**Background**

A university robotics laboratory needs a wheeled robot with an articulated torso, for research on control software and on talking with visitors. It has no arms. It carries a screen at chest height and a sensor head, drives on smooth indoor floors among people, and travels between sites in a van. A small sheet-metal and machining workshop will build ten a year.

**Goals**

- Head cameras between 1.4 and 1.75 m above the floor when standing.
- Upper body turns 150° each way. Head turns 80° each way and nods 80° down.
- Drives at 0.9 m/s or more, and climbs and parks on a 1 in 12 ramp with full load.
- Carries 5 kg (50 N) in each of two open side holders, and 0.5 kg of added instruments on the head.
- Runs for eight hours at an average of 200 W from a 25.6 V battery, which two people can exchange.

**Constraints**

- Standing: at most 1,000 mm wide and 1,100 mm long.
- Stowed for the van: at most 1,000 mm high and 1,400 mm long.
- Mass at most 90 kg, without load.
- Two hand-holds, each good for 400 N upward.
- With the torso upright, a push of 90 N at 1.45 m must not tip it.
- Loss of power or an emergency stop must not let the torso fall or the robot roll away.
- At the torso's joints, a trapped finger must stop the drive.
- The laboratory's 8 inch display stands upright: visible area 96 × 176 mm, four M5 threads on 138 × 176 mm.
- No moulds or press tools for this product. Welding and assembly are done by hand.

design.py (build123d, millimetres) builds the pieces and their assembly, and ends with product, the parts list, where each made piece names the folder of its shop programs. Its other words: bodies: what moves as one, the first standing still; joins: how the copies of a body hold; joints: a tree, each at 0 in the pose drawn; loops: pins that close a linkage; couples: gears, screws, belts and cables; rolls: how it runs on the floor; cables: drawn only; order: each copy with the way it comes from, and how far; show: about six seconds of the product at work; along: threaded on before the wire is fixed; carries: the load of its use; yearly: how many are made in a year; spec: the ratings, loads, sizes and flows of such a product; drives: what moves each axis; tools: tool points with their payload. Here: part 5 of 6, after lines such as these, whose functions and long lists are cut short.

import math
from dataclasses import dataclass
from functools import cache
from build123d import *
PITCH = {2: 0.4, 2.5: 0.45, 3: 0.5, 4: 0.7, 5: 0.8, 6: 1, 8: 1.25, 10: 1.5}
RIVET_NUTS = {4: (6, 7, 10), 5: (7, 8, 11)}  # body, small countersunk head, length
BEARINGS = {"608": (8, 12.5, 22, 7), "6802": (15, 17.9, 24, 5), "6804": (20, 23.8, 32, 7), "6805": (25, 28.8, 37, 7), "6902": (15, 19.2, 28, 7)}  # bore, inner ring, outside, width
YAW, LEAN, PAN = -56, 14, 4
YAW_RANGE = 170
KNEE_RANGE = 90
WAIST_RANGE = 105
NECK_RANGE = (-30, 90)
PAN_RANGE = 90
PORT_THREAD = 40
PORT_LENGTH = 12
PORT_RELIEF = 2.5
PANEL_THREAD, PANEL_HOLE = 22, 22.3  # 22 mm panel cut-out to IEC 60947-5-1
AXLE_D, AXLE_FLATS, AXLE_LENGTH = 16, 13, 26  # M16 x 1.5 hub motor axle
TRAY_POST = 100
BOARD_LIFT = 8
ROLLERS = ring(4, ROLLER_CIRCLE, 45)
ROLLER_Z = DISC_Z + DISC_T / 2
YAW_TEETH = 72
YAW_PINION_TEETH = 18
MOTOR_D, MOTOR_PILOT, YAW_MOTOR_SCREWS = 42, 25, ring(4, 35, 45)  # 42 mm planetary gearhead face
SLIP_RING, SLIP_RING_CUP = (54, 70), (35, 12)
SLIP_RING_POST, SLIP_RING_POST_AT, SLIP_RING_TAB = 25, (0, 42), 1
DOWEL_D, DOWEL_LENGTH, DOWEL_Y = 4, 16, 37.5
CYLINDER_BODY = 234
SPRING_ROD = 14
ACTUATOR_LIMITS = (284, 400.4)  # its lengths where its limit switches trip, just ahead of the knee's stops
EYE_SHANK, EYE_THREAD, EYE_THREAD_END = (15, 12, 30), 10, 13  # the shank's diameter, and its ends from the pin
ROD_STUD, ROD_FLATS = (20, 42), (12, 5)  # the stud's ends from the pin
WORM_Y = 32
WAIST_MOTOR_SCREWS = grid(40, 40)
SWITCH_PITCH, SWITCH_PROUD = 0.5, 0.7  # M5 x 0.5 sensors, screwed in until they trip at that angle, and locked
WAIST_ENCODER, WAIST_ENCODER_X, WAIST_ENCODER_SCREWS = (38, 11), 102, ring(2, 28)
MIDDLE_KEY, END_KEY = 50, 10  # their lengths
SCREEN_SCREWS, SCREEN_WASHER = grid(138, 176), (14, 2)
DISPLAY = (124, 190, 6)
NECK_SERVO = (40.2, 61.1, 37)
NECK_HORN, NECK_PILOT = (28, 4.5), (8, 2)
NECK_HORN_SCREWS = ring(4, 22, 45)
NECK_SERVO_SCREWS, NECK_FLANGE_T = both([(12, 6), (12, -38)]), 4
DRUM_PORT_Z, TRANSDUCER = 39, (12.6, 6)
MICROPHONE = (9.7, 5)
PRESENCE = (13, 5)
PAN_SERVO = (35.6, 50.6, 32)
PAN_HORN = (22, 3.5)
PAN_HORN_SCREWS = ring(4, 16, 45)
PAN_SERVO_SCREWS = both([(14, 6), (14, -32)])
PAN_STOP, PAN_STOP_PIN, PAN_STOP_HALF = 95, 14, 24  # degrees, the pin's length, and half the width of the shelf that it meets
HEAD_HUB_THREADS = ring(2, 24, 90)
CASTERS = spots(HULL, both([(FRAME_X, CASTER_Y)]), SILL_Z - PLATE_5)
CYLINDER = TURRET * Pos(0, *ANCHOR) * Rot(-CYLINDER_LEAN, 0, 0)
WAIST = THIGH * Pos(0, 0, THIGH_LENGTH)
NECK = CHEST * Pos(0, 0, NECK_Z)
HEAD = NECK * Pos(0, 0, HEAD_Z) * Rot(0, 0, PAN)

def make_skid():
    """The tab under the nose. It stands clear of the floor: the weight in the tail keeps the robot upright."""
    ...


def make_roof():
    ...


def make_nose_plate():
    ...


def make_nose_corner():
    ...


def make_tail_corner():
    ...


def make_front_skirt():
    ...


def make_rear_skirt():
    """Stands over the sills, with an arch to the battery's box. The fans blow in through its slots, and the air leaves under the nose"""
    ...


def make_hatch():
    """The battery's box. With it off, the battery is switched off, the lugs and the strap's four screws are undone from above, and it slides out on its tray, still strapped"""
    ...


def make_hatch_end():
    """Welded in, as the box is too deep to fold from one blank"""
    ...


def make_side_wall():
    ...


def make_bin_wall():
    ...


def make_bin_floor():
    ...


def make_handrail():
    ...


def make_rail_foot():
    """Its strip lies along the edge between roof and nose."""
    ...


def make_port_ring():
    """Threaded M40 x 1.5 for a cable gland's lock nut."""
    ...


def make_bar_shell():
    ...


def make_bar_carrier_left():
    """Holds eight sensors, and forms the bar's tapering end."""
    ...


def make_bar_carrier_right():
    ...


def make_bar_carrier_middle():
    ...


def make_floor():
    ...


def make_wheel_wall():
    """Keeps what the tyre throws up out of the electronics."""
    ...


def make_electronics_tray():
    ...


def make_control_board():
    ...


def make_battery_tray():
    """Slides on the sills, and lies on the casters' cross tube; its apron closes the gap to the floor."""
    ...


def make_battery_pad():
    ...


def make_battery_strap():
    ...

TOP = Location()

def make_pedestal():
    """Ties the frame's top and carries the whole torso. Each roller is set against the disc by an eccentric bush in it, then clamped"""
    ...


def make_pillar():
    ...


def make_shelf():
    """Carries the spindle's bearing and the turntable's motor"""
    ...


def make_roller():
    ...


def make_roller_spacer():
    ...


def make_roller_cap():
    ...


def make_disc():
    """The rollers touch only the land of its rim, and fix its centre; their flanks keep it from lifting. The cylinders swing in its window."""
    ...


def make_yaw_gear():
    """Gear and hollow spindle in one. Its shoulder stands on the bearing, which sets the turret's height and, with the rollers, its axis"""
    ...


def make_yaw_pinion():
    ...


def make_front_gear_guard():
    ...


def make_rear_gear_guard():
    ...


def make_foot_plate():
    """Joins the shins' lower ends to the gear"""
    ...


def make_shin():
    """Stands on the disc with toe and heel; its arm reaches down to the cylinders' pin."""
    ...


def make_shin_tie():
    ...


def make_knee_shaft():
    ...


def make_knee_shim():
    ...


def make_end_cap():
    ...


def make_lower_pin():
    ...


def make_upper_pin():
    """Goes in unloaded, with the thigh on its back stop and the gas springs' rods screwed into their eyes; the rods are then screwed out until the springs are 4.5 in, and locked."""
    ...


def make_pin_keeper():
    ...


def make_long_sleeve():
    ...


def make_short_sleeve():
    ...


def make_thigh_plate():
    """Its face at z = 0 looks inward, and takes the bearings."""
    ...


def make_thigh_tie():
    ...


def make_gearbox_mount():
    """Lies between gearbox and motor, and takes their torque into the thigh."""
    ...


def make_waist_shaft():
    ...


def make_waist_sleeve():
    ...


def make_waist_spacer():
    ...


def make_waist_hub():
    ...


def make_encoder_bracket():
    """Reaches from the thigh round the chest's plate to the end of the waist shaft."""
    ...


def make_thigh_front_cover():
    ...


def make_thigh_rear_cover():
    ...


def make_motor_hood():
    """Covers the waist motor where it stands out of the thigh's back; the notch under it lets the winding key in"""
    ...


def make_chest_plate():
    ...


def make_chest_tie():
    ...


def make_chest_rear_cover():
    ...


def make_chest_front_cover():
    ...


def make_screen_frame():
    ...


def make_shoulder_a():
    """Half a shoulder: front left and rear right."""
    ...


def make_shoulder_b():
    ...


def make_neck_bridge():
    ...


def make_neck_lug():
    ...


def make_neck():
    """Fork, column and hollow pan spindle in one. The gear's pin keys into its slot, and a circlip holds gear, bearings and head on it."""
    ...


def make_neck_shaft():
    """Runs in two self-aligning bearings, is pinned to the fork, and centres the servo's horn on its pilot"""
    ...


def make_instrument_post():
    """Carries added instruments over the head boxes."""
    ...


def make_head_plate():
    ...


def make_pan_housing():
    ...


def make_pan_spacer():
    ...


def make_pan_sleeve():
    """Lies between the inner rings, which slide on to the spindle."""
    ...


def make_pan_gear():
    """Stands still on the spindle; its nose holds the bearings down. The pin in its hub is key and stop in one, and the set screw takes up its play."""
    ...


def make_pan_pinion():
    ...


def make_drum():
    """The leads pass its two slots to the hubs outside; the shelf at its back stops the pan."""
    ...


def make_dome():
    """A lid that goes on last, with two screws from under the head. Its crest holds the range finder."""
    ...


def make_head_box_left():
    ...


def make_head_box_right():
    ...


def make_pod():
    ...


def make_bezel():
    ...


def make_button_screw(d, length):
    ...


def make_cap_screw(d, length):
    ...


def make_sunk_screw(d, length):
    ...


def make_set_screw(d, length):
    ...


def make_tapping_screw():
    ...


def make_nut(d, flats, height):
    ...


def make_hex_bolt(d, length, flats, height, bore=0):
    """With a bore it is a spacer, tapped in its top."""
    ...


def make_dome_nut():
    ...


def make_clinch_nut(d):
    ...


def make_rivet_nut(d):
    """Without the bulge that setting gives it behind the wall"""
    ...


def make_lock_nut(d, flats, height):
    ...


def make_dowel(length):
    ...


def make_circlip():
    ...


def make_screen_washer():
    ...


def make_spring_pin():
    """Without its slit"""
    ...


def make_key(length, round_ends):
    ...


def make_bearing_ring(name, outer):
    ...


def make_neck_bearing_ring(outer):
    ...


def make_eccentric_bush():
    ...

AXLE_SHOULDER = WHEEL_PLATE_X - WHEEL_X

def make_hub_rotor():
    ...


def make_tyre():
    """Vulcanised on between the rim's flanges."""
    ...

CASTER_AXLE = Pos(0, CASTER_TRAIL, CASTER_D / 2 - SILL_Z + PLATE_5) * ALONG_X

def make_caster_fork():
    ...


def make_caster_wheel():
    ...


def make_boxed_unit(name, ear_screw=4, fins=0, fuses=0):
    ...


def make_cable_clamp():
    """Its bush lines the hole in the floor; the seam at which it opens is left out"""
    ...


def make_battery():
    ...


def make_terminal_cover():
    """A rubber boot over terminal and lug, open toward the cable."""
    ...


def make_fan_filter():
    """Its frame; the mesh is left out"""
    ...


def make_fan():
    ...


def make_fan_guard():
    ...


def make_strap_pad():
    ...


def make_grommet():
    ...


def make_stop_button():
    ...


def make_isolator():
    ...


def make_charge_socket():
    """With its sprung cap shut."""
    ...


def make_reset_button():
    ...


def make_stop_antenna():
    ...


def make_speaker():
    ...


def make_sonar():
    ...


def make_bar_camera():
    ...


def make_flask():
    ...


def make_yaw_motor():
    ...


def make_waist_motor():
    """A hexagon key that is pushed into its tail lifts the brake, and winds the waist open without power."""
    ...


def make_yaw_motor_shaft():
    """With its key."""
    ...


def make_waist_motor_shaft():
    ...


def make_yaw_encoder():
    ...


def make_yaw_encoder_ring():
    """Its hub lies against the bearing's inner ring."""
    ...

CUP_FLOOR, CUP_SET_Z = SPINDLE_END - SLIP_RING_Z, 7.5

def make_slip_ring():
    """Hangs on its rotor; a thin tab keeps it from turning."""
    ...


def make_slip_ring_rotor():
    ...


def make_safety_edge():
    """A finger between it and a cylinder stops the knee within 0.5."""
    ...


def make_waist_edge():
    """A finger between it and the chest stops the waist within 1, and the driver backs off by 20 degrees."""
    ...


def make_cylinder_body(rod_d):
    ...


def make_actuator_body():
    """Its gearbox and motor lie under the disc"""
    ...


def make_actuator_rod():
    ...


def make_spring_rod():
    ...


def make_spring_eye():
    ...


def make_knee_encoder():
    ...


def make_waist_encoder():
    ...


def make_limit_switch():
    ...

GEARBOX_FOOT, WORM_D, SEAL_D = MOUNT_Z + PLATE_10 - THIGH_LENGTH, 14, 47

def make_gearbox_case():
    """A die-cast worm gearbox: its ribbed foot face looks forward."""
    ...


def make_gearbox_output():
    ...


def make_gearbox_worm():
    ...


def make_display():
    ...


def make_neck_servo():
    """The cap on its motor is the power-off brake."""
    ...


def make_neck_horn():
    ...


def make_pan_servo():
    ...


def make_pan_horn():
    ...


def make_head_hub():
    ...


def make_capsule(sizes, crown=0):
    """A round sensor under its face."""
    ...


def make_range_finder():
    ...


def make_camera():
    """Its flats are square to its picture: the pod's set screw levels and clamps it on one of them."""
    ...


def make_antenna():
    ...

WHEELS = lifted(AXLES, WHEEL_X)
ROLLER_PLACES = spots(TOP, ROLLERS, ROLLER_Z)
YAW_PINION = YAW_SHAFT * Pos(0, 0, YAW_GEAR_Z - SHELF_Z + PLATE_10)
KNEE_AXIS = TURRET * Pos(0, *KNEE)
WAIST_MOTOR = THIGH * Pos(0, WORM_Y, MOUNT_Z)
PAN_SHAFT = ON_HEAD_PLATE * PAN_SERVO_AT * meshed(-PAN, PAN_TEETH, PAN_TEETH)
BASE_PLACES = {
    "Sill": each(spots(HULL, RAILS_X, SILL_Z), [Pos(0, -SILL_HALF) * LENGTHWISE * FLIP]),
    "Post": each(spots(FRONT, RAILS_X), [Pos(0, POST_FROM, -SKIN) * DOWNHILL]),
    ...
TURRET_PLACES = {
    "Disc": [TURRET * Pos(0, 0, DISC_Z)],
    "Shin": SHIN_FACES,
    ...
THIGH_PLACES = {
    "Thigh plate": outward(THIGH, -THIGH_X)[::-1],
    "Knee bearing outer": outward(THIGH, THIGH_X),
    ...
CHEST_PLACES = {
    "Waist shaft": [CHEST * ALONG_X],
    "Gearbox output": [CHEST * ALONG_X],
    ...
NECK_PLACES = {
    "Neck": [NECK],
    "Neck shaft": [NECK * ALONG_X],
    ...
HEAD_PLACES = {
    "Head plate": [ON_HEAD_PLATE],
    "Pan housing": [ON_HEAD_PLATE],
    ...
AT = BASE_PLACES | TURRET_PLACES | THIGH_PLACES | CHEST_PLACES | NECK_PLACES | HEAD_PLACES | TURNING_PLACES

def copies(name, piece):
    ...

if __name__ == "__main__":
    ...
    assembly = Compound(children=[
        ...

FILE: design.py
        *copies("Caster bolt", make_hex_bolt(8, 20, 13, 5.3)),  # Caster bolt
        *copies("Caster nut", make_lock_nut(8, 13, 9.2)),  # Caster nut
        *copies("Skid", make_skid()),  # Skid
        *copies("Skid screw", make_cap_screw(5, 20)),  # Skid screw
        *copies("Skid nut", make_rivet_nut(5)),  # Skid nut
        *copies("Floor", make_floor()),  # Floor
        *copies("Floor nut", make_clinch_nut(4)),  # Floor nut
        *copies("Wheel wall", make_wheel_wall()),  # Wheel wall
        *copies("Floor screw", make_button_screw(5, 16)),  # Floor screw
        *copies("Cable clamp", make_cable_clamp()),  # Cable clamp
        *copies("Clamp screw", make_button_screw(5, 16)),  # Clamp screw
        *copies("Battery tray", make_battery_tray()),  # Battery tray
        *copies("Battery pad", make_battery_pad()),  # Battery pad
        *copies("Battery", make_battery()),  # Battery
        *copies("Terminal cover", make_terminal_cover()),  # Terminal cover
        *copies("Battery strap", make_battery_strap()),  # Battery strap
        *copies("Strap pad", make_strap_pad()),  # Strap pad
        *copies("Strap screw", make_button_screw(5, 16)),  # Strap screw
        *copies("Wheel driver", make_boxed_unit("Wheel driver", fins=6)),  # Wheel driver
        *copies("Joint driver", make_boxed_unit("Joint driver", fins=6)),  # Joint driver
        *copies("Contactor", make_boxed_unit("Contactor")),  # Contactor
        *copies("Main fuse", make_boxed_unit("Main fuse", fuses=2)),  # Main fuse
        *copies("Branch fuses", make_boxed_unit("Branch fuses", fuses=5)),  # Branch fuses
        *copies("Converter", make_boxed_unit("Converter", fins=6)),  # Converter
        *copies("Floor unit screw", make_button_screw(4, 10)),  # Floor unit screw
        *copies("Tray post", make_hex_bolt(4, 6, 7, TRAY_POST, bore=10)),  # Tray post
        *copies("Electronics tray", make_electronics_tray()),  # Electronics tray
        *copies("Tray screw", make_button_screw(4, 10)),  # Tray screw
        *copies("Computer", make_boxed_unit("Computer", fins=10)),  # Computer
        *copies("Safety relay", make_boxed_unit("Safety relay")),  # Safety relay
        *copies("Network switch", make_boxed_unit("Network switch")),  # Network switch
        *copies("Inertial sensor", make_boxed_unit("Inertial sensor")),  # Inertial sensor
        *copies("Bus hub", make_boxed_unit("Bus hub")),  # Bus hub
        *copies("Tray unit screw", make_button_screw(4, 10)),  # Tray unit screw
        *copies("Tray nut", make_clinch_nut(4)),  # Tray nut
        *copies("Board post", make_hex_bolt(3, 5, 5.5, BOARD_LIFT, bore=6)),  # Board post
        *copies("Control board", make_control_board()),  # Control board
        *copies("Board screw", make_button_screw(3, 6)),  # Board screw
        *copies("Pedestal", make_pedestal()),  # Pedestal
        *copies("Pedestal screw", make_sunk_screw(5, 18)),  # Pedestal screw
        *copies("Pillar", make_pillar()),  # Pillar
        *copies("Pillar screw", make_sunk_screw(6, 20)),  # Pillar screw
        *copies("Shelf", make_shelf()),  # Shelf
        *copies("Shelf screw", make_cap_screw(6, 20)),  # Shelf screw
        *copies("Spindle bearing outer", make_bearing_ring("6805", outer=True)),  # Spindle bearing outer
        *copies("Yaw motor", make_yaw_motor()),  # Yaw motor
        *copies("Yaw motor screw", make_sunk_screw(4, 16)),  # Yaw motor screw
        *copies("Yaw encoder", make_yaw_encoder()),  # Yaw encoder
        *copies("Yaw encoder screw", make_cap_screw(3, 20)),  # Yaw encoder screw
        *copies("Slip ring", make_slip_ring()),  # Slip ring
        *copies("Slip ring post", make_hex_bolt(4, 6, 7, SLIP_RING_POST, bore=10)),  # Slip ring post
        *copies("Slip ring screw", make_button_screw(4, 8)),  # Slip ring screw
        *copies("Front gear guard", make_front_gear_guard()),  # Front gear guard
        *copies("Rear gear guard", make_rear_gear_guard()),  # Rear gear guard
        *copies("Guard screw", make_button_screw(4, 10)),  # Guard screw
        *copies("Roller bearing inner", make_bearing_ring("608", outer=False)),  # Roller bearing inner
        *copies("Roller spacer", make_roller_spacer()),  # Roller spacer
        *copies("Roller cap", make_roller_cap()),  # Roller cap
        *copies("Roller bush", make_eccentric_bush()),  # Roller bush
        *copies("Roller bolt", make_cap_screw(8, 40)),  # Roller bolt
        *copies("Roller nut", make_dome_nut()),  # Roller nut
        *copies("Roof", make_roof()),  # Roof
        *copies("Roof nut", make_clinch_nut(4)),  # Roof nut
        *copies("Stop button", make_stop_button()),  # Stop button
        *copies("Isolator", make_isolator()),  # Isolator
        *copies("Charge socket", make_charge_socket()),  # Charge socket
        *copies("Reset button", make_reset_button()),  # Reset button
        *copies("Stop antenna", make_stop_antenna()),  # Stop antenna
        *copies("Panel nut", make_nut(PANEL_THREAD, 27, 5)),  # Panel nut
        *copies("Deck screw", make_button_screw(4, 8)),  # Deck screw
        *copies("Handrail", make_handrail()),  # Handrail
        *copies("Rail foot", make_rail_foot()),  # Rail foot
        *copies("Rail screw", make_cap_screw(4, 12)),  # Rail screw
        *copies("Front skirt", make_front_skirt()),  # Front skirt
        *copies("Rear skirt", make_rear_skirt()),  # Rear skirt
        *copies("Skirt nut", make_clinch_nut(4)),  # Skirt nut
        *copies("Skirt screw", make_button_screw(4, 10)),  # Skirt screw
        *copies("Stay screw", make_button_screw(4, 8)),  # Stay screw
        *copies("Hatch", make_hatch()),  # Hatch
        *copies("Hatch end", make_hatch_end()),  # Hatch end
        *copies("Hatch screw", make_button_screw(4, 12)),  # Hatch screw
        *copies("Fan", make_fan()),  # Fan
        *copies("Fan filter", make_fan_filter()),  # Fan filter
        *copies("Fan screw", make_button_screw(4, 40)),  # Fan screw
        *copies("Fan guard", make_fan_guard()),  # Fan guard
        *copies("Fan nut", make_lock_nut(4, 7, 5)),  # Fan nut
        *copies("Grommet", make_grommet()),  # Grommet
        *copies("Side wall", make_side_wall()),  # Side wall
        *copies("Eave nut", make_clinch_nut(4)),  # Eave nut
        *copies("Side screw", make_button_screw(4, 6)),  # Side screw
        *copies("Bin wall", make_bin_wall()),  # Bin wall
        *copies("Bin floor", make_bin_floor()),  # Bin floor
        *copies("Bin nut", make_clinch_nut(5)),  # Bin nut
        *copies("Bin screw", make_button_screw(5, 6)),  # Bin screw
        *copies("Flask", make_flask()),  # Flask
        *copies("Nose plate", make_nose_plate()),  # Nose plate
        *copies("Nose corner", make_nose_corner()),  # Nose corner
        *copies("Tail corner", make_tail_corner()),  # Tail corner
        *copies("Nose screw", make_button_screw(4, 12)),  # Nose screw
        *copies("Corner screw", make_button_screw(4, 6)),  # Corner screw
        *copies("Port ring", make_port_ring()),  # Port ring
        *copies("Port nut", make_nut(PORT_THREAD, 46, 6)),  # Port nut
        *copies("Speaker", make_speaker()),  # Speaker
        *copies("Bar shell", make_bar_shell()),  # Bar shell
        *copies("Bar carrier left", make_bar_carrier_left()),  # Bar carrier left
        *copies("Bar carrier right", make_bar_carrier_right()),  # Bar carrier right
        *copies("Bar carrier middle", make_bar_carrier_middle()),  # Bar carrier middle
        *copies("Sonar", make_sonar()),  # Sonar
        *copies("Bar camera", make_bar_camera()),  # Bar camera
        *copies("Bar screw", make_tapping_screw()),  # Bar screw
        *copies("Carrier screw", make_tapping_screw()),  # Carrier screw
        *copies("Disc", make_disc()),  # Disc
        *copies("Shin", make_shin()),  # Shin
        *copies("Shin screw", make_button_screw(5, 18)),  # Shin screw
        *copies("Shin dowel", make_dowel(DOWEL_LENGTH)),  # Shin dowel
        *copies("Shin tie", make_shin_tie()),  # Shin tie
        *copies("Shin tie screw", make_button_screw(5, 20)),  # Shin tie screw
        *copies("Knee stop", make_cap_screw(6, 8)),  # Knee stop
        *copies("Foot plate", make_foot_plate()),  # Foot plate
        *copies("Foot screw", make_sunk_screw(5, 18)),  # Foot screw
        *copies("Yaw gear", make_yaw_gear()),  # Yaw gear
        *copies("Gear screw", make_cap_screw(5, 25)),  # Gear screw
        *copies("Spindle bearing inner", make_bearing_ring("6805", outer=False)),  # Spindle bearing inner
        *copies("Yaw encoder ring", make_yaw_encoder_ring()),  # Yaw encoder ring
        *copies("Slip ring rotor", make_slip_ring_rotor()),  # Slip ring rotor
        *copies("Rotor set screw", make_set_screw(4, 5)),  # Rotor set screw
        *copies("Safety edge", make_safety_edge()),  # Safety edge
        *copies("Lower pin", make_lower_pin()),  # Lower pin
        *copies("Lower keeper", make_pin_keeper()),  # Lower keeper
        *copies("Lower keeper screw", make_button_screw(4, 12)),  # Lower keeper screw
        *copies("Lower sleeve", make_long_sleeve()),  # Lower sleeve
        *copies("Short sleeve", make_short_sleeve()),  # Short sleeve
        *copies("Knee shaft", make_knee_shaft()),  # Knee shaft
        *copies("Knee shim", make_knee_shim()),  # Knee shim
        *copies("Knee bearing inner", make_bearing_ring("6804", outer=False)),  # Knee bearing inner
        *copies("Knee cap", make_end_cap()),  # Knee cap
        *copies("Knee magnet", make_hex_bolt(6, 16, 10, 4)),  # Knee magnet
        *copies("Knee screw", make_button_screw(6, 16)),  # Knee screw
        *copies("Thigh plate", make_thigh_plate()),  # Thigh plate
        *copies("Knee bearing outer", make_bearing_ring("6804", outer=True)),  # Knee bearing outer
        *copies("Waist bearing outer", make_bearing_ring("6902", outer=True)),  # Waist bearing outer
        *copies("Thigh tie", make_thigh_tie()),  # Thigh tie
        *copies("Thigh screw", make_button_screw(5, 20)),  # Thigh screw
        *copies("Upper pin", make_upper_pin()),  # Upper pin
        *copies("Upper keeper", make_pin_keeper()),  # Upper keeper
        *copies("Upper keeper screw", make_button_screw(4, 12)),  # Upper keeper screw
        *copies("Upper sleeve", make_long_sleeve()),  # Upper sleeve
        *copies("Knee encoder", make_knee_encoder()),  # Knee encoder
        *copies("Knee encoder screw", make_button_screw(3, 35)),  # Knee encoder screw
        *copies("Thigh junction", make_boxed_unit("Thigh junction", ear_screw=3)),  # Thigh junction
        *copies("Thigh junction screw", make_button_screw(3, 8)),  # Thigh junction screw
        *copies("Gearbox mount", make_gearbox_mount()),  # Gearbox mount
        *copies("Gearbox case", make_gearbox_case()),  # Gearbox case
        *copies("Waist motor", make_waist_motor()),  # Waist motor
        *copies("Waist motor screw", make_cap_screw(4, 22)),  # Waist motor screw
        *copies("Limit switch", make_limit_switch()),  # Limit switch
        *copies("Switch nut", make_nut(5, 8, 2.5)),  # Switch nut
        *copies("Waist stop", make_cap_screw(5, 8)),  # Waist stop
        *copies("Encoder bracket", make_encoder_bracket()),  # Encoder bracket
        *copies("Bracket screw", make_button_screw(3, 10)),  # Bracket screw
        *copies("Waist encoder", make_waist_encoder()),  # Waist encoder
        *copies("Waist encoder screw", make_button_screw(3, 8)),  # Waist encoder screw
        *copies("Thigh front cover", make_thigh_front_cover()),  # Thigh front cover
        *copies("Thigh rear cover", make_thigh_rear_cover()),  # Thigh rear cover
        *copies("Thigh cover screw", make_button_screw(3, 8)),  # Thigh cover screw
        *copies("Waist edge", make_waist_edge()),  # Waist edge
        *copies("Motor hood", make_motor_hood()),  # Motor hood
        *copies("Hood screw", make_tapping_screw()),  # Hood screw
        *copies("Waist shaft", make_waist_shaft()),  # Waist shaft
        *copies("Gearbox output", make_gearbox_output()),  # Gearbox output
        *copies("Middle key", make_key(MIDDLE_KEY, round_ends=True)),  # Middle key
        *copies("End key", make_key(END_KEY, round_ends=False)),  # End key
        *copies("Waist sleeve", make_waist_sleeve()),  # Waist sleeve
        *copies("Waist bearing inner", make_bearing_ring("6902", outer=False)),  # Waist bearing inner
        *copies("Waist spacer", make_waist_spacer()),  # Waist spacer
        *copies("Chest plate", make_chest_plate()),  # Chest plate
        *copies("Waist hub", make_waist_hub()),  # Waist hub
        *copies("Hub screw", make_button_screw(4, 12)),  # Hub screw
        *copies("Waist cap", make_end_cap()),  # Waist cap
        *copies("Waist magnet", make_hex_bolt(6, 16, 10, 4)),  # Waist magnet
        *copies("Waist screw", make_button_screw(6, 16)),  # Waist screw
        *copies("Chest tie", make_chest_tie()),  # Chest tie
        *copies("Chest screw", make_button_screw(5, 20)),  # Chest screw
        *copies("Chest junction", make_boxed_unit("Chest junction", ear_screw=3)),  # Chest junction
        *copies("Chest junction screw", make_button_screw(3, 8)),  # Chest junction screw
        *copies("Neck bridge", make_neck_bridge()),  # Neck bridge
        *copies("Neck lug", make_neck_lug()),  # Neck lug
        *copies("Lug screw", make_cap_screw(4, 20)),  # Lug screw
        *copies("Neck bearing outer", make_neck_bearing_ring(outer=True)),  # Neck bearing outer
        *copies("Neck servo", make_neck_servo()),  # Neck servo
        *copies("Neck servo screw", make_cap_screw(2.5, 12)),  # Neck servo screw
        *copies("Chest front cover", make_chest_front_cover()),  # Chest front cover
        *copies("Chest rear cover", make_chest_rear_cover()),  # Chest rear cover
        *copies("Chest cover screw", make_button_screw(3, 8)),  # Chest cover screw
        *copies("Screen frame", make_screen_frame()),  # Screen frame
        *copies("Display", make_display()),  # Display
        *copies("Screen washer", make_screen_washer()),  # Screen washer
        *copies("Screen screw", make_button_screw(5, 12)),  # Screen screw
        *copies("Shoulder A", make_shoulder_a()),  # Shoulder A
        *copies("Shoulder B", make_shoulder_b()),  # Shoulder B
        *copies("Shoulder screw", make_tapping_screw()),  # Shoulder screw
        *copies("Neck", make_neck()),  # Neck
        *copies("Neck shaft", make_neck_shaft()),  # Neck shaft
        *copies("Neck pin", make_spring_pin()),  # Neck pin
        *copies("Neck bearing inner", make_neck_bearing_ring(outer=False)),  # Neck bearing inner
        *copies("Neck horn", make_neck_horn()),  # Neck horn
        *copies("Neck horn screw", make_cap_screw(2.5, 8)),  # Neck horn screw
        *copies("Pan bearing inner", make_bearing_ring("6802", outer=False)),  # Pan bearing inner
        *copies("Pan sleeve", make_pan_sleeve()),  # Pan sleeve
        *copies("Pan gear", make_pan_gear()),  # Pan gear
        *copies("Pan set screw", make_set_screw(4, 5)),  # Pan set screw
        *copies("Pan stop", make_dowel(PAN_STOP_PIN)),  # Pan stop
        *copies("Pan circlip", make_circlip()),  # Pan circlip
        *copies("Head plate", make_head_plate()),  # Head plate
        *copies("Pan housing", make_pan_housing()),  # Pan housing
        *copies("Pan housing screw", make_sunk_screw(3, 10)),  # Pan housing screw
        *copies("Pan bearing outer", make_bearing_ring("6802", outer=True)),  # Pan bearing outer
        *copies("Pan spacer", make_pan_spacer()),  # Pan spacer
        *copies("Pan servo", make_pan_servo()),  # Pan servo
        *copies("Pan servo screw", make_button_screw(2.5, 8)),  # Pan servo screw
        *copies("Head hub", make_head_hub()),  # Head hub
        *copies("Head hub screw", make_button_screw(3, 8)),  # Head hub screw
        *copies("Instrument post", make_instrument_post()),  # Instrument post
        *copies("Instrument post screw", make_button_screw(4, 10)),  # Instrument post screw
        *copies("Drum", make_drum()),  # Drum
        *copies("Transducer", make_capsule(TRANSDUCER)),  # Transducer
        *copies("Dome", make_dome()),  # Dome
        *copies("Range finder", make_range_finder()),  # Range finder
        *copies("Head box left", make_head_box_left()),  # Head box left
        *copies("Head box right", make_head_box_right()),  # Head box right
        *copies("Head screw", make_tapping_screw()),  # Head screw
        *copies("Dome screw", make_tapping_screw()),  # Dome screw
        *copies("Microphone", make_capsule(MICROPHONE)),  # Microphone
        *copies("Presence sensor", make_capsule(PRESENCE, crown=2.5)),  # Presence sensor
        *copies("Antenna", make_antenna()),  # Antenna
        *copies("Antenna nut", make_nut(6, 10, 3)),  # Antenna nut
        *copies("Pod", make_pod()),  # Pod
        *copies("Pod screw", make_button_screw(3, 16)),  # Pod screw
        *copies("Camera", make_camera()),  # Camera
        *copies("Camera set screw", make_set_screw(4, 5)),  # Camera set screw
        *copies("Bezel", make_bezel()),  # Bezel
        *copies("Bezel screw", make_cap_screw(2, 12)),  # Bezel screw
        *copies("Hub rotor", make_hub_rotor()),  # Hub rotor
        *copies("Tyre", make_tyre()),  # Tyre
        *copies("Caster fork", make_caster_fork()),  # Caster fork
        *copies("Caster wheel", make_caster_wheel()),  # Caster wheel
        *copies("Roller", make_roller()),  # Roller
        *copies("Roller bearing outer", make_bearing_ring("608", outer=True)),  # Roller bearing outer
        *copies("Yaw motor shaft", make_yaw_motor_shaft()),  # Yaw motor shaft
        *copies("Yaw pinion", make_yaw_pinion()),  # Yaw pinion
        *copies("Yaw set screw", make_set_screw(4, 5)),  # Yaw set screw
        *copies("Actuator body", make_actuator_body()),  # Actuator body
        *copies("Actuator rod", make_actuator_rod()),  # Actuator rod
        *copies("Gas spring body", make_cylinder_body(SPRING_ROD)),  # Gas spring body
        *copies("Gas spring rod", make_spring_rod()),  # Gas spring rod
        *copies("Spring eye", make_spring_eye()),  # Spring eye
        *copies("Eye nut", make_nut(EYE_THREAD, 16, 5)),  # Eye nut
        *copies("Waist motor shaft", make_waist_motor_shaft()),  # Waist motor shaft
        *copies("Gearbox worm", make_gearbox_worm()),  # Gearbox worm
        *copies("Pan horn", make_pan_horn()),  # Pan horn
        *copies("Pan pinion", make_pan_pinion()),  # Pan pinion
        *copies("Pan horn screw", make_cap_screw(2, 10)),  # Pan horn screw
    ])


# ================================================================ the product
STANDARD = {
    "BEARING 608": ["Roller bearing inner", "Roller bearing outer"],
    "BEARING 6802": ["Pan bearing inner", "Pan bearing outer"],
    "BEARING 6804": ["Knee bearing inner", "Knee bearing outer"],
    "BEARING 6805": ["Spindle bearing outer", "Spindle bearing inner"],
    "BEARING 6902": ["Waist bearing outer", "Waist bearing inner"],
    "CLINCH M4": ["Floor nut", "Tray nut", "Roof nut", "Skirt nut", "Eave nut"],
    "CLINCH M5": ["Bin nut"],
    "DIN1587 M8": ["Roller nut"],
    "ISO10511 M4": ["Fan nut"],
    "ISO7040 M8": ["Caster nut"],
    "ISO10642 M3x10": ["Pan housing screw"],
    "ISO10642 M4x16": ["Yaw motor screw"],
    "ISO10642 M5x18": ["Pedestal screw", "Foot screw"],
    "ISO10642 M6x20": ["Pillar screw"],
    "ISO2338 4x14": ["Pan stop"],
    "ISO2338 4x16": ["Shin dowel"],
    "ISO4017 M8x20": ["Caster bolt"],
    "ISO4026 M4x5": ["Pan set screw", "Yaw set screw", "Rotor set screw", "Camera set screw"],
    "ISO4032 M16x1.5": ["Axle nut"],
    "ISO4035 M10": ["Eye nut"],
    "ISO4035 M5x0.5": ["Switch nut"],
    "ISO4035 M6x0.75": ["Antenna nut"],
    "ISO4762 M2.5x12": ["Neck servo screw"],
    "ISO4762 M2.5x8": ["Neck horn screw"],
    "ISO4762 M2x10": ["Pan horn screw"],
    "ISO4762 M2x12": ["Bezel screw"],
    "ISO4762 M3x20": ["Yaw encoder screw"],
    "ISO4762 M4x12": ["Rail screw"],
    "ISO4762 M4x20": ["Lug screw"],
    "ISO4762 M4x22": ["Waist motor screw"],
    "ISO4762 M5x10": ["Torque screw"],
    "ISO4762 M5x20": ["Skid screw"],
    "ISO4762 M5x25": ["Gear screw"],
    "ISO4762 M5x8": ["Waist stop"],
    "ISO4762 M6x20": ["Shelf screw"],
    "ISO4762 M6x8": ["Knee stop"],
    "ISO4762 M8x40": ["Roller bolt"],
    "ISO7380 M2.5x8": ["Pan servo screw"],
    "ISO7380 M3x10": ["Bracket screw"],
    "ISO7380 M3x16": ["Pod screw"],
    "ISO7380 M3x35": ["Knee encoder screw"],
    "ISO7380 M3x6": ["Board screw"],
    "ISO7380 M3x8": ["Thigh junction screw", "Waist encoder screw", "Thigh cover screw", "Chest junction screw", "Chest cover screw", "Head hub screw"],
    "ISO7380 M4x10": ["Floor unit screw", "Tray screw", "Tray unit screw", "Guard screw", "Skirt screw", "Instrument post screw"],
    "ISO7380 M4x12": ["Hatch screw", "Nose screw", "Hub screw", "Lower keeper screw", "Upper keeper screw"],
    "ISO7380 M4x40": ["Fan screw"],
    "ISO7380 M4x6": ["Side screw", "Corner screw"],
    "ISO7380 M4x8": ["Stay screw", "Slip ring screw", "Deck screw"],
    "ISO7380 M5x12": ["Screen screw"],
    "ISO7380 M5x16": ["Floor screw", "Clamp screw", "Strap screw"],
    "ISO7380 M5x18": ["Shin screw"],
    "ISO7380 M5x20": ["Shin tie screw", "Thigh screw", "Chest screw"],
    "ISO7380 M5x6": ["Bin screw"],
    "ISO7380 M6x16": ["Knee screw", "Waist screw"],
    "TAPPING 2.9x9.5": ["Bar screw", "Carrier screw", "Hood screw", "Shoulder screw", "Head screw", "Dome screw"],
}
HULL_GREY, SILVER, BLACK = "#9ba19d paint", "#c3c1b4 paint", "black paint"
AL_SHEET, AL_PLATE, STEEL = "aluminium 5052-H32", "aluminium 6061-T6", "mild steel S235"
FRAME = ["Sill", "Post", "Tail post", "Nose rail", "Top rail", "Skid tube", "Cross tube", "Axle beam", "Wall stay", "Nose foot", "Outrigger", "Rail bearer", "Skirt stay", "Wheel plate", "Caster plate"]
MADE = [
    (STEEL, BLACK, FRAME),
    (STEEL, "zinc steel", ["Torque plate"]),
    (STEEL, SILVER, ["Skid"]),
    ("steel DC01", "zinc steel", ["Battery tray", "Battery strap"]),
    ("rubber EPDM", "black rubber", ["Battery pad"]),
    (AL_SHEET, HULL_GREY, ["Roof", "Front skirt", "Rear skirt", "Hatch", "Hatch end", "Side wall", "Bin wall", "Bin floor", "Nose plate", "Nose corner", "Tail corner"]),
    (AL_SHEET, SILVER, ["Bar shell", "Thigh front cover", "Thigh rear cover", "Chest front cover", "Chest rear cover", "Head plate"]),
    (AL_SHEET, "#b4b8b6 paint", ["Screen frame"]),
    (AL_SHEET, "aluminium", ["Floor", "Wheel wall", "Electronics tray"]),
    (AL_PLATE, "aluminium", ["Pedestal", "Pillar", "Shelf", "Shin tie", "Thigh tie", "Chest tie", "Pan housing", "Pan spacer", "Pan sleeve", "Instrument post"]),
    (AL_PLATE, "#c9c7ba aluminium", ["Roller cap", "Port ring", "Shin", "Foot plate", "Thigh plate", "Gearbox mount", "Chest plate", "Neck bridge", "Neck lug", "Neck", "Pod", "Bezel"]),
    ("aluminium 7075-T6", "#8f8d80 aluminium", ["Disc"]),
    ("stainless steel 304", "chrome", ["Handrail", "Rail foot"]),
    ("stainless steel 304", "stainless steel", ["Lower keeper", "Upper keeper"]),
    ("stainless steel 303", "stainless steel", ["Roller", "Roller spacer", "Knee shim", "Knee cap", "Waist cap", "Waist sleeve", "Waist spacer", "Pan gear"]),
    ("steel C45", "zinc steel", ["Waist hub"]),
    ("steel C45", "blackened steel", ["Yaw gear", "Yaw pinion"]),
    ("alloy steel 42CrMo4", "blackened steel", ["Knee shaft", "Waist shaft", "Neck shaft", "Lower pin", "Upper pin"]),
    ("brass C360", "brass", ["Pan pinion"]),
    ("acetal (POM)", "black plastic", ["Lower sleeve", "Upper sleeve", "Short sleeve"]),
    ("PA12", SILVER, ["Bar carrier left", "Bar carrier right", "Bar carrier middle", "Motor hood", "Shoulder A", "Shoulder B", "Drum", "Dome", "Head box left", "Head box right"]),
    ("PA12", "black plastic", ["Encoder bracket", "Front gear guard", "Rear gear guard"]),
    ("FR4", "green plastic", ["Control board"]),
]
FOLDERS = {"Lower sleeve": "long_sleeve", "Upper sleeve": "long_sleeve", "Knee cap": "end_cap", "Waist cap": "end_cap", "Lower keeper": "pin_keeper", "Upper keeper": "pin_keeper"}


def bought(name, finish, grams, threads=(), material=None, **more):
    return {"bought": name, "finish": finish, "grams": grams, **({"threads": list(threads)} if threads else {}), **({"material": material} if material else {}), **more}


def threads(d, points, start, end, male=False, pitch=None):
    return [{"male": male, "d": d, "pitch": pitch or PITCH[d], "from": [x, y, start], "to": [x, y, end]} for x, y in points]


MIDDLE = [(0, 0)]
PANEL = threads(PANEL_THREAD, MIDDLE, 0, -14, True, 1.5)
HUB_MOTOR = "geared hub motor wheel 240 x 55, 24 V 200 W, 5:1, with through axle, vulcanised tyre, Hall sensors, encoder, and power-off brake of 12 N m with monitored release lever"
CASTER = "swivel castor 125 mm, plate 80 x 60"
YAW_GEARMOTOR = "geared DC motor 42 mm, 24 V 60 W, 100:1, with encoder and keyed shaft"
WAIST_GEARMOTOR = "geared DC motor 42 mm, 24 V 40 W, 12:1, with encoder, inputs for limits and safety edges, and power-off brake with hand release"
GEARBOX = "worm gearbox 50:1, 32 mm centres, hollow output 15 mm, 25 N m, 50 peak, sealed and greased"
ACTUATOR = f"electric linear actuator 24 V 100 W, 1600 N, holding 4000 N, stroke 125, with bushed eyes, brake, two stop inputs, and adjustable limit switches set to {ACTUATOR_LIMITS[0]} and {ACTUATOR_LIMITS[1]}"
GAS_SPRING = "gas spring 14/28, 200 N, stroke 125, with a bushed eye and an M10 stud"
RING_ENCODER = "absolute magnetic ring encoder, bore 25, 5 V"
NECK_DRIVE = "bus servo 12 V, 200:1, 6 N m, with absolute encoder and power-off brake of 3 N m"
PAN_DRIVE = "bus servo 12 V, 193:1, 2.5 N m, with absolute encoder"
SPHERICAL = "spherical plain bearing GE8-PW, PTFE lined"
SLIP_RING_UNIT = "slip ring 54 mm, 6 x 15 A and 20 signal ways, for USB and RS-485"

MAGNET_SCREW = bought("encoder magnet screw M6x16", "stainless steel", 6, threads(6, MIDDLE, 0, -16, True), "stainless steel 304")
RIVETED = {"Sill nut": (5, "Sill"), "Top rail nut": (5, "Top rail"), "Skid nut": (5, "Skid tube"), "Post nut": (4, "Post"), "Tail post nut": (4, "Tail post"),
           "Nose rail nut": (4, "Nose rail"), "Bearer nut": (4, "Rail bearer")}
BOUGHT = {
    **{name: bought(f"rivet nut M{d}, small countersunk head", "zinc steel", 0.3 * d, threads(d, MIDDLE, -3, -RIVET_NUTS[d][2])) for name, (d, _) in RIVETED.items()},
    "Strap pad": bought("self-adhesive foam pad 40 x 40 x 5", "black foam", 1.5, material="foam"),
    **dict.fromkeys(("Sill plug", "Stay plug", "Foot plug"), bought("ribbed plug for 25 x 25 x 2 tube", "black plastic", 4, material="LDPE")),
    "Terminal cover": bought("battery terminal boot for an 18 mm post", "black rubber", 6, material="rubber EPDM"),
    "Fan filter": bought("mesh filter for an 80 mm fan", "black plastic", 10, material="ABS"),
    "Roller bush": bought("eccentric bush 12 x 8, throw 0.75", "stainless steel", 10, material="stainless steel 303"),
    "Neck pin": bought("spring pin ISO 8752 3x24", "blackened steel", 0.8, material="spring steel"),
    "Safety edge": bought("miniature safety edge 10 x 5 x 90, opening contact, 24 V", "black rubber", 6, material="rubber EPDM"),
    "Waist edge": bought("ribbon safety edge 10 x 3 x 60, opening contact, 24 V", "#d4d3c8 rubber", 3, material="rubber EPDM"),
    "Pan circlip": bought("circlip DIN 471 15x1", "blackened steel", 0.7, material="spring steel", flexible=True),
    "Screen washer": bought("domed finishing washer M5, 14 x 2", "stainless steel", 1.8, material="stainless steel 304"),
    "Slip ring": bought(SLIP_RING_UNIT, "black aluminium", 260),
    "Slip ring rotor": bought(SLIP_RING_UNIT, "aluminium", 70, [{"male": False, "d": 4, "pitch": PITCH[4], "from": [SLIP_RING_CUP[0] / 2, 0, CUP_SET_Z], "to": [BEARINGS["6805"][0] / 2, 0, CUP_SET_Z]}]),
    "Slip ring post": bought("hexagon spacer M4x25, male and female", "brass", 8, threads(4, MIDDLE, 0, -6, True) + threads(4, MIDDLE, SLIP_RING_POST, SLIP_RING_POST - 10), "brass C360"),
    "Grommet": bought("push-in rubber grommet for a 24 mm hole", "black rubber", 1.5, material="rubber EPDM"),
    "Fan guard": bought("wire finger guard for an 80 mm fan", "chrome", 14, material="mild steel S235"),
    "Hub stator": bought(HUB_MOTOR, "steel", 1700, threads(AXLE_D, MIDDLE, AXLE_SHOULDER, AXLE_SHOULDER - AXLE_LENGTH, True, 1.5)),
    "Hub rotor": bought(HUB_MOTOR, "aluminium", 1400),
    "Tyre": bought(HUB_MOTOR, "#2e2c2b rubber", 950, material="rubber NR"),
    "Caster top": bought(CASTER, "zinc steel", 250),
    "Caster fork": bought(CASTER, "zinc steel", 300),
    "Caster wheel": bought(CASTER, "dark grey plastic", 280),
    "Battery": bought("LiFePO4 battery 25.6 V 80 Ah with handles, off switch, 100 A fuse, protection board (BMS) and thermistor", "#24456e plastic", 18000, material="ABS"),
    "Wheel driver": bought("brushless motor driver 24 V, 15 A, 30 A peak, with its own limit for reverse current and an outlet for the brake lever's switch", "black aluminium", 260),
    "Joint driver": bought("twin DC motor driver 24 V, 2 x 7 A, 15 A peak, with a current limit and limit inputs for each motor", "black aluminium", 110),
    "Contactor": bought("sealed single-pole DC contactor 24 V 100 A with M6 studs and a mirror contact", "dark grey plastic", 200),
    "Main fuse": bought("fuse block with M6 studs, a 60 A main fuse, and a 15 A fuse and blocking diode for charging", "red plastic", 110),
    "Branch fuses": bought("blade fuse block 100 A with split bus and M6 studs: 2 x 25 A, 2 x 20 A and 10 A", "red plastic", 190),
    "Converter": bought("fused DC converter 24 V to 12 V, 15 A, with a differently keyed 24 V outlet of 2 A", "aluminium", 190),
    "Computer": bought("embedded computer 12 V 45 W with audio amplifier", "black aluminium", 850),
    "Safety relay": bought("two-channel safety relay 24 V with monitored reset, contactor feedback, three inhibit inputs and radio stop receiver", "yellow plastic", 200),
    "Network switch": bought("Ethernet switch 12 V 3 W", "dark grey paint", 90),
    "Inertial sensor": bought("inertial sensor 5 V", "orange plastic", 20),
    "Bus hub": bought("fused bus hub 12 V 10 A, USB and RS-485, with a servo supply switched by a 24 V input", "black plastic", 30, material="ABS"),
    "Cable clamp": bought("split grommet with cable clamp for 7 mm", "black plastic", 5, material="PA6"),
    "Tray post": bought("hexagon spacer M4x100, male and female", "brass", 33, threads(4, MIDDLE, 0, -6, True) + threads(4, MIDDLE, TRAY_POST, TRAY_POST - 10), "brass C360"),
    "Board post": bought("hexagon spacer M3x8, male and female", "brass", 2, threads(3, MIDDLE, 0, -5, True) + threads(3, MIDDLE, BOARD_LIFT, BOARD_LIFT - 6), "brass C360"),
    "Yaw motor": bought(YAW_GEARMOTOR, "steel", 620, threads(4, YAW_MOTOR_SCREWS, 0, -8)),
    "Yaw motor shaft": bought(YAW_GEARMOTOR, "steel", 20),
    "Yaw encoder": bought(RING_ENCODER, "black plastic", 30),
    "Yaw encoder ring": bought(RING_ENCODER, "steel", 25),
    "Stop button": bought("emergency stop button 40 mm, two opening contacts, 24 V", "#e0482a plastic", 55, PANEL),
    "Isolator": bought("battery isolator switch 48 V 100 A with M6 studs", "red plastic", 90, PANEL),
    "Charge socket": bought("charge socket 30 V 15 A with sprung cap and a contact that the plug opens", "black plastic", 30, PANEL),
    "Reset button": bought("push button 22 mm, one closing contact, 24 V", "#2a5db0 plastic", 30, PANEL),
    "Stop antenna": bought("puck antenna 868 MHz with bulkhead", "black plastic", 35, PANEL),
    "Panel nut": bought("panel nut M22x1.5", "nickel", 8, threads(PANEL_THREAD, MIDDLE, 0, 5, pitch=1.5), "brass C360"),
    "Fan": bought("fan 80 x 25, 24 V 2 W", "black plastic", 80),
    "Flask": bought("drinking flask", "white plastic", 120, material="PP", prop=True),
    "Port nut": bought("cable gland lock nut M40x1.5", "nickel", 25, threads(PORT_THREAD, MIDDLE, 0, 6, pitch=1.5), "brass C360"),
    "Speaker": bought("loudspeaker 34 mm with grille, 4 ohm 3 W", "#3a3a38 paint", 35),
    "Sonar": bought("twin ultrasonic range sensor 5 V with an address on RS-485", "aluminium", 9, inside="black paint"),
    "Bar camera": bought("USB camera 5 V in a chrome bezel", "chrome", 30),
    "Knee magnet": MAGNET_SCREW,
    "Waist magnet": MAGNET_SCREW,
    "Knee encoder": bought("absolute magnetic encoder 5 V, square case", "aluminium", 60),
    "Waist encoder": bought("absolute magnetic encoder 5 V, round case", "black plastic", 22, threads(3, WAIST_ENCODER_SCREWS, 0, 6.5)),
    "Thigh junction": bought("bus junction box 12 V with two encoder inputs", "black plastic", 30, material="ABS"),
    "Chest junction": bought("bus junction box 12 V with a four-pole servo outlet and one for the display", "black plastic", 30, material="ABS"),
    "Limit switch": bought("inductive proximity sensor M5, 12 V, 1.5 mm on all metals", "stainless steel", 3, threads(5, MIDDLE, 0, -22, True, SWITCH_PITCH)),
    "Gearbox case": bought(GEARBOX, "#b5b4a4 paint", 900, threads(4, [(x, y + WORM_Y) for x, y in WAIST_MOTOR_SCREWS], GEARBOX_FOOT, GEARBOX_FOOT + 9)),
    "Gearbox output": bought(GEARBOX, "blackened steel", 450),
    "Gearbox worm": bought(GEARBOX, "steel", 110),
    "Waist motor": bought(WAIST_GEARMOTOR, "steel", 950),
    "Waist motor shaft": bought(WAIST_GEARMOTOR, "steel", 20),
    "Middle key": bought("parallel key DIN 6885 A 5x5x50", "steel", 10, material="steel C45"),
    "End key": bought("parallel key DIN 6885 B 5x5x10", "steel", 2, material="steel C45"),
    "Actuator body": bought(ACTUATOR, "#2b2b2d paint", 1050),
    "Actuator rod": bought(ACTUATOR, "#dcdac4 steel", 220),
    "Gas spring body": bought(GAS_SPRING, "#2b2b2d paint", 330),
    "Gas spring rod": bought(GAS_SPRING, "#dcdac4 steel", 205, threads(EYE_THREAD, MIDDLE, -ROD_STUD[0], -ROD_STUD[1], True)),
    "Spring eye": bought("bushed eye 12, M10, for a gas spring", "zinc steel", 40, threads(EYE_THREAD, MIDDLE, -EYE_SHANK[2], -EYE_THREAD_END), "steel C45"),
    "Display": bought("8 inch display with camera, 12 V 5 W", "#4b4640 plastic", 260, threads(5, SCREEN_SCREWS, 0, -DISPLAY[2])),
    "Neck bearing outer": bought(SPHERICAL, "steel", 8),
    "Neck bearing inner": bought(SPHERICAL, "steel", 10),
    "Neck servo": bought(NECK_DRIVE, "black plastic", 165, threads(2.5, NECK_SERVO_SCREWS, 0, 6)),
    "Neck horn": bought(NECK_DRIVE, "aluminium", 10, threads(2.5, NECK_HORN_SCREWS, NECK_SERVO[2] + NECK_HORN[1], NECK_SERVO[2] + NECK_HORN[1] - 5)),
    "Pan servo": bought(PAN_DRIVE, "black plastic", 68, threads(2.5, PAN_SERVO_SCREWS, 0, 6)),
    "Pan horn": bought(PAN_DRIVE, "aluminium", 8, threads(2, PAN_HORN_SCREWS, PAN_SERVO[2] + PAN_HORN[1], PAN_SERVO[2] + PAN_HORN[1] - 5)),
    "Head hub": bought("USB and RS-485 hub 12 V with radio, 5 V sensor inputs and a four-pole 12 V servo outlet fused at 3 A", "black plastic", 24, threads(3, HEAD_HUB_THREADS, 0, 7)),
    "Transducer": bought("ultrasonic transducer 12.6 mm", "#3c3a30 paint", 1.5),
    "Microphone": bought("electret microphone 9.7 mm", "#2a2a26 paint", 1),
    "Presence sensor": bought("infrared presence sensor 13 mm, 5 V", "white plastic", 1.5),
    "Range finder": bought("laser range finder 5 V", "#2a2a26 plastic", 10),
    "Camera": bought("USB bullet camera 28 mm with two flats, 5 V", "#33292b plastic", 45),
    "Antenna": bought("rod antenna 2.4 GHz with bulkhead", "#4a4048 plastic", 14, threads(6, MIDDLE, 0, -8, True, 0.75)),
}
PIECES = {name: {"folder": FOLDERS.get(name, name.lower().replace(" ", "_")), "material": material, "finish": finish} for material, finish, names in MADE for name in names}
PIECES["Port ring"]["threads"] = threads(PORT_THREAD, MIDDLE, -PORT_RELIEF, -PORT_LENGTH, True, 1.5)
PIECES |= {name: {"bought": standard, "finish": "blackened steel" if "ISO4026" in standard else "stainless steel"} for standard, names in STANDARD.items() for name in names} | BOUGHT


def named(*names):
    """All copies of these pieces; a name that ends in its number is that copy alone."""
    return [copy for name in names for copy in ([f"{name}-{k + 1}" for k in range(len(AT[name]))] if name in AT else [name])]


def place_of(copy):
    name, number = copy.rsplit("-", 1)
    return AT[name][int(number) - 1]


def point(at, *local):
    return [round(v, 3) for v in (at * Pos(*local or (0, 0, 0))).position]


def way(at, *local):
    return [round(v, 6) + 0 for v in ((at * Pos(*local)).position - at.position).normalized()]


def hinge(name, on, moves, at, axis=(0, 0, 1), **more):
    return {"name": name, "type": "hinge", "on": on, "moves": moves, "at": point(at), "axis": way(at, *axis), **more}


def joined(how, pieces, partners):
    """Each copy to its partner; the partners take equal shares of the copies, in order."""
    copies, others = named(*pieces), named(*partners)
    return [[copy, others[k * len(others) // len(copies)], how] for k, copy in enumerate(copies)]


CROSS = (1, 0, 0)
HANDS = {"left": 1, "right": 2}
STRUTS = {"actuator": ("Actuator body-1", "Actuator rod-1"), **{f"{hand} gas spring": (f"Gas spring body-{k}", f"Gas spring rod-{k}") for hand, k in HANDS.items()}}
BODIES = {
    "base": named(*BASE_PLACES),
    **{f"{hand} wheel": [f"Hub rotor-{k}", f"Tyre-{k}"] for hand, k in HANDS.items()},
    **{f"{hand} caster": [f"Caster fork-{k}"] for hand, k in HANDS.items()},
    **{f"{hand} caster wheel": [f"Caster wheel-{k}"] for hand, k in HANDS.items()},
    **{f"roller {k}": [f"Roller-{k}", f"Roller bearing outer-{k}"] for k in range(1, len(ROLLERS) + 1)},
    "yaw pinion": named("Yaw motor shaft", "Yaw pinion", "Yaw set screw"),
    "turret": named(*TURRET_PLACES),
    **{name: [body] for name, (body, _) in STRUTS.items()},
    "actuator rod": named("Actuator rod"),
    **{f"{hand} gas spring rod": [f"Gas spring rod-{k}", f"Spring eye-{k}", f"Eye nut-{k}"] for hand, k in HANDS.items()},
    "thigh": named(*THIGH_PLACES),
    "waist worm": named("Waist motor shaft", "Gearbox worm"),
    "chest": named(*CHEST_PLACES),
    "neck": named(*NECK_PLACES),
    "head": named(*HEAD_PLACES),
    "pan pinion": named("Pan horn", "Pan pinion", "Pan horn screw"),
}
JOINTS = [
    *(hinge(f"{hand} wheel", "base", f"{hand} wheel", Pos(WHEELS[k - 1].position), CROSS) for hand, k in HANDS.items()),
    *(hinge(f"{hand} swivel", "base", f"{hand} caster", CASTERS[k - 1]) for hand, k in HANDS.items()),
    *(hinge(f"{hand} caster wheel", f"{hand} caster", f"{hand} caster wheel", CASTERS[k - 1] * CASTER_AXLE) for hand, k in HANDS.items()),
    hinge("turntable", "base", "turret", Pos(0, 0, ROLLER_Z), range=[-YAW_RANGE - YAW, YAW_RANGE - YAW]),
    hinge("yaw pinion", "base", "yaw pinion", YAW_PINION),
    *(hinge(f"roller {k}", "base", f"roller {k}", at) for k, at in enumerate(ROLLER_PLACES, 1)),
    hinge("knee", "turret", "thigh", KNEE_AXIS, CROSS, range=[-LEAN, KNEE_RANGE - LEAN]),
    *(hinge(f"{name} swing", "turret", name, place_of(body), CROSS) for name, (body, _) in STRUTS.items()),
    *({"name": f"{name} stroke", "type": "slide", "on": name, "moves": f"{name} rod", "at": point(place_of(body), 0, 0, CYLINDER_BODY), "axis": way(CYLINDER, 0, 0, 1)} for name, (body, _) in STRUTS.items()),
    hinge("waist", "thigh", "chest", WAIST, CROSS, range=[LEAN - WAIST_RANGE, LEAN + WAIST_RANGE]),
    hinge("waist worm", "thigh", "waist worm", WAIST_MOTOR),
    hinge("neck", "chest", "neck", NECK, CROSS, range=list(NECK_RANGE)),
    hinge("pan", "neck", "head", HEAD, range=[-PAN_RANGE - PAN, PAN_RANGE - PAN]),
    hinge("pan pinion", "head", "pan pinion", PAN_SHAFT),
]
COUPLES = [
    {"follows": "yaw pinion", "drive": "turntable", "ratio": -YAW_TEETH / YAW_PINION_TEETH, "between": ["Yaw pinion-1", "Yaw gear-1"]},
    *({"follows": f"roller {k}", "drive": "turntable", "friction": True, "between": [f"Roller-{k}", "Disc-1"]} for k in range(1, len(ROLLERS) + 1)),
    {"follows": "waist worm", "drive": "waist", "ratio": 50, "between": ["Gearbox worm-1", "Gearbox output-1"], "unit": True},
    {"follows": "pan pinion", "drive": "pan", "ratio": 1, "between": ["Pan pinion-1", "Pan gear-1"]},
]
DRIVES = [
    *({"joint": f"{hand} wheel", "by": [f"Hub stator-{k}", f"Hub rotor-{k}"], "rated": 6, "peak": 18, "speed": 520, "brake": True} for hand, k in HANDS.items()),
    # The turntable has 16.6 N m for each ampere, and its driver stops at 1.8 A: at 30 N m the gearhead's shaft bears 77 N/mm2, its key 100, and the pinion's teeth 125.
    {"joint": "turntable", "by": ["Yaw motor-1", "Yaw motor shaft-1"], "rated": 15, "peak": 30, "speed": 45},
    {"joint": "knee", "by": list(STRUTS["actuator"]), "rated": 40, "peak": 100, "speed": 12, "brake": True},
    # The waist has 13 N m for each ampere, and its driver stops at 3.8 A: at 50 N m the end keys bear 145 N/mm2, and a stop screw 2 kN.
    {"joint": "waist", "by": ["Waist motor-1", "Waist motor shaft-1"], "rated": 25, "peak": 50, "speed": 30, "brake": True},
    {"joint": "neck", "by": ["Neck servo-1", "Neck horn-1"], "rated": 3, "peak": 6, "speed": 60, "brake": True},
    {"joint": "pan", "by": ["Pan servo-1", "Pan horn-1"], "rated": 1, "peak": 2.5, "speed": 90},
]
POSTS = named("Post", "Tail post")
WELDS = [
    ("Skid tube-1", "Sill-1"), ("Skid tube-1", "Sill-2"), *((f"Cross tube-{k}", f"Sill-{side}") for k in (1, 4) for side in (1, 2)),
    *((f"Axle beam-{a}", f"{name}-{b}") for name in ("Sill", "Wheel plate") for a in (1, 2) for b in (1, 2)),
    *((f"Wall stay-{k}", f"Sill-{k}") for k in (1, 2)),
    *((f"Nose foot-{k}", f"Sill-{k}") for k in (1, 2)),
    *((f"Caster plate-{k}", other) for k in (1, 2) for other in (f"Sill-{k}", "Cross tube-1")),
    *(pair for k, side in enumerate((1, 2, 2, 1)) for pair in ((POSTS[k], f"Sill-{side}"), (f"Nose rail-{k + 1}", f"Top rail-{side}"))),
    *((f"{name}-{(k + 1) // 2}", f"Outrigger-{k}") for name in ("Top rail", "Rail bearer") for k in range(1, 5)),
    *((f"Nose rail-{k}", other) for k in range(1, 5) for other in (POSTS[k - 1], f"Cross tube-{(k + 3) // 2}")),
    *((stay, POSTS[k // 4 * 2 + k % 2]) for k, stay in enumerate(named("Skirt stay"))),
]
SONARS_IN = {"Bar carrier left": named("Sonar")[:8], "Bar carrier right": named("Sonar")[8:16], "Bar carrier middle": named("Sonar")[16:]}
JOINS = [
    *([a, b, "weld"] for a, b in WELDS),
    *joined("weld", ["Bin floor"], ["Bin wall"]),
    *joined("weld", ["Hatch end"], ["Hatch"]),
    *joined("weld", ["Rail foot"], ["Handrail"]),
    # Set screws, axle nuts, roller nuts and the screws of both links' shafts go in with medium thread lock.
    *(join for name, (_, tube) in RIVETED.items() for join in joined("crimp", [name], [tube])),
    *joined("press", ["Floor nut"], ["Floor"]),
    *joined("press", ["Tray nut"], ["Electronics tray"]),
    *joined("press", ["Grommet"], ["Front skirt"]),
    *joined("glue", ["Strap pad"], ["Battery strap"]),
    *joined("press", ["Roof nut"], ["Roof"]),
    *joined("press", ["Skirt nut"], ["Front skirt", "Rear skirt"]),
    *joined("press", ["Eave nut"], ["Side wall"]),
    *joined("press", ["Bin nut"], ["Bin wall"]),
    *joined("press", ["Shin dowel"], ["Disc"]),
    *joined("press", ["Sill plug"], ["Sill"]),
    *joined("press", ["Stay plug"], ["Wall stay"]),
    *joined("press", ["Foot plug"], ["Nose foot"]),
    *joined("press", ["Terminal cover"], ["Battery"]),
    *joined("glue", ["Safety edge"], ["Disc"]),
    *joined("glue", ["Waist edge"], ["Thigh front cover", "Thigh rear cover"]),
    *joined("snap", ["Pan circlip"], ["Neck"]),
    *joined("snap", ["Lower sleeve", "Short sleeve"], ["Lower pin"]),
    *joined("snap", ["Upper sleeve"], ["Upper pin"]),
    *joined("press", ["Roller bearing outer"], ["Roller"]),
    *joined("press", ["Spindle bearing outer"], ["Shelf"]),
    *joined("glue", ["Yaw encoder ring"], ["Yaw gear"]),
    *joined("press", ["Knee bearing outer"], ["Thigh plate"]),
    *joined("press", ["Waist bearing outer"], ["Thigh plate"]),
    *joined("press", ["Neck bearing outer"], ["Neck lug"]),
    *joined("press", ["Pan bearing outer"], ["Pan housing"]),
    *joined("press", ["Neck pin"], ["Neck"]),
    *joined("press", ["Pan stop"], ["Pan gear"]),
    *joined("glue", ["Battery pad"], ["Battery tray"]),
    *joined("glue", ["Speaker"], ["Port ring"]),
    *(join for name, held in SONARS_IN.items() for join in joined("glue", held, [name])),
    *joined("glue", ["Bar camera"], ["Bar carrier middle"]),
    *joined("glue", ["Transducer"], ["Drum"]),
    *joined("glue", ["Range finder"], ["Dome"]),
    *joined("glue", ["Microphone"], ["Head box left", "Head box right"]),
    *joined("glue", ["Presence sensor"], ["Head box left", "Head box right"]),
    ["Flask-1", "Bin floor-2", "rests"],
]


# ---------------------------------------------------------------- order of assembly
def put(names, along=(0, 0, 1), travel=60, frame=TOP):
    return [{"put": named(*names), "from": way(frame, *along), "travel": travel}]


def fit(*names, along=(0, 0, 1), travel=40):
    """Each copy comes in along an axis of its own; those of a piece that share it go in together."""
    steps = []
    for name in names:
        ways = {}
        for copy in named(name):
            ways.setdefault(tuple(round(v, 4) + 0 for v in way(place_of(copy), *along)), []).append(copy)
        steps += [{"put": copies, "from": way(place_of(copies[0]), *along), "travel": travel} for copies in ways.values()]
    return steps


def fit_back(*names, travel=40):
    return fit(*names, along=(0, 0, -1), travel=travel)


def bring(names, *moves):
    return [{"put": named(*names), "path": [list(move) for move in moves]}]


def bearing(name, k, along=(0, 0, 1)):
    return put([f"{name} bearing outer-{k}", f"{name} bearing inner-{k}"], along, 30, place_of(f"{name} bearing outer-{k}"))


def unit(*names):
    """What a bench group starts with."""
    return [{"put": named(*names)}]


def group(name, steps, along, travel, frame=TOP):
    return [{"group": name, "steps": steps}, {"put": [f"@{name}"], "from": way(frame, *along), "travel": travel}]


def group_along(name, steps, *moves):
    return [{"group": name, "steps": steps}, {"put": [f"@{name}"], "path": [[round(v, 3) for v in move] for move in moves]}]


def share(name, k, parts=2):
    copies = named(name)
    return copies[(k - 1) * len(copies) // parts : k * len(copies) // parts]


def from_inboard(*names):
    """Down through the open frame, and out over the sills."""
    return [step for name in names for k, side in ((1, 1), (2, -1)) for step in bring(share(name, k), (0, 0, 32), (-side * 60, 0, 0), (0, 0, 500))]


BELOW, LEFT, RIGHT, AHEAD, BEHIND = (0, 0, -1), (1, 0, 0), (-1, 0, 0), (0, -1, 0), (0, 1, 0)
FRAME_STEPS = [
    *unit("Sill-1"), *put(["Skid tube", "Cross tube-1", "Cross tube-4"], RIGHT), *put(["Sill-2"], RIGHT), *put(["Axle beam", "Caster plate", "Nose foot"], BELOW), *fit("Wheel plate"), *put(["Post", "Tail post"]),
    *fit("Nose rail"), *fit("Cross tube-2", "Cross tube-3"), *put(["Top rail"]), *fit("Outrigger", "Rail bearer", "Skirt stay"), *fit("Wall stay", along=LEFT),
    *fit(*RIVETED, "Sill plug", "Stay plug", "Foot plug", travel=20),
]
RUNNING_GEAR_STEPS = [
    *put(["Skid"], BELOW, 140), *fit("Skid screw"),
    *(step for k in (1, 2) for step in put([f"Caster top-{k}", f"Caster fork-{k}", f"Caster wheel-{k}"], BELOW)), *fit("Caster bolt", "Caster nut"),
    *group_along("floor", [*unit("Floor"), *fit("Floor nut")], (0, 0, 3), (420, 0, 0)), *fit("Wheel wall", travel=50), *from_inboard("Floor screw"),
    *(step for k in (1, 2) for step in put([f"Hub stator-{k}", f"Hub rotor-{k}", f"Tyre-{k}"], frame=WHEELS[k - 1])),
    *fit_back("Torque plate", travel=30),
    *(step for k, side in ((1, 1), (2, -1)) for step in bring(share("Torque screw", k), (-side * 45, 0, 0), (0, 0, -90))), *fit("Axle nut", travel=25),
]
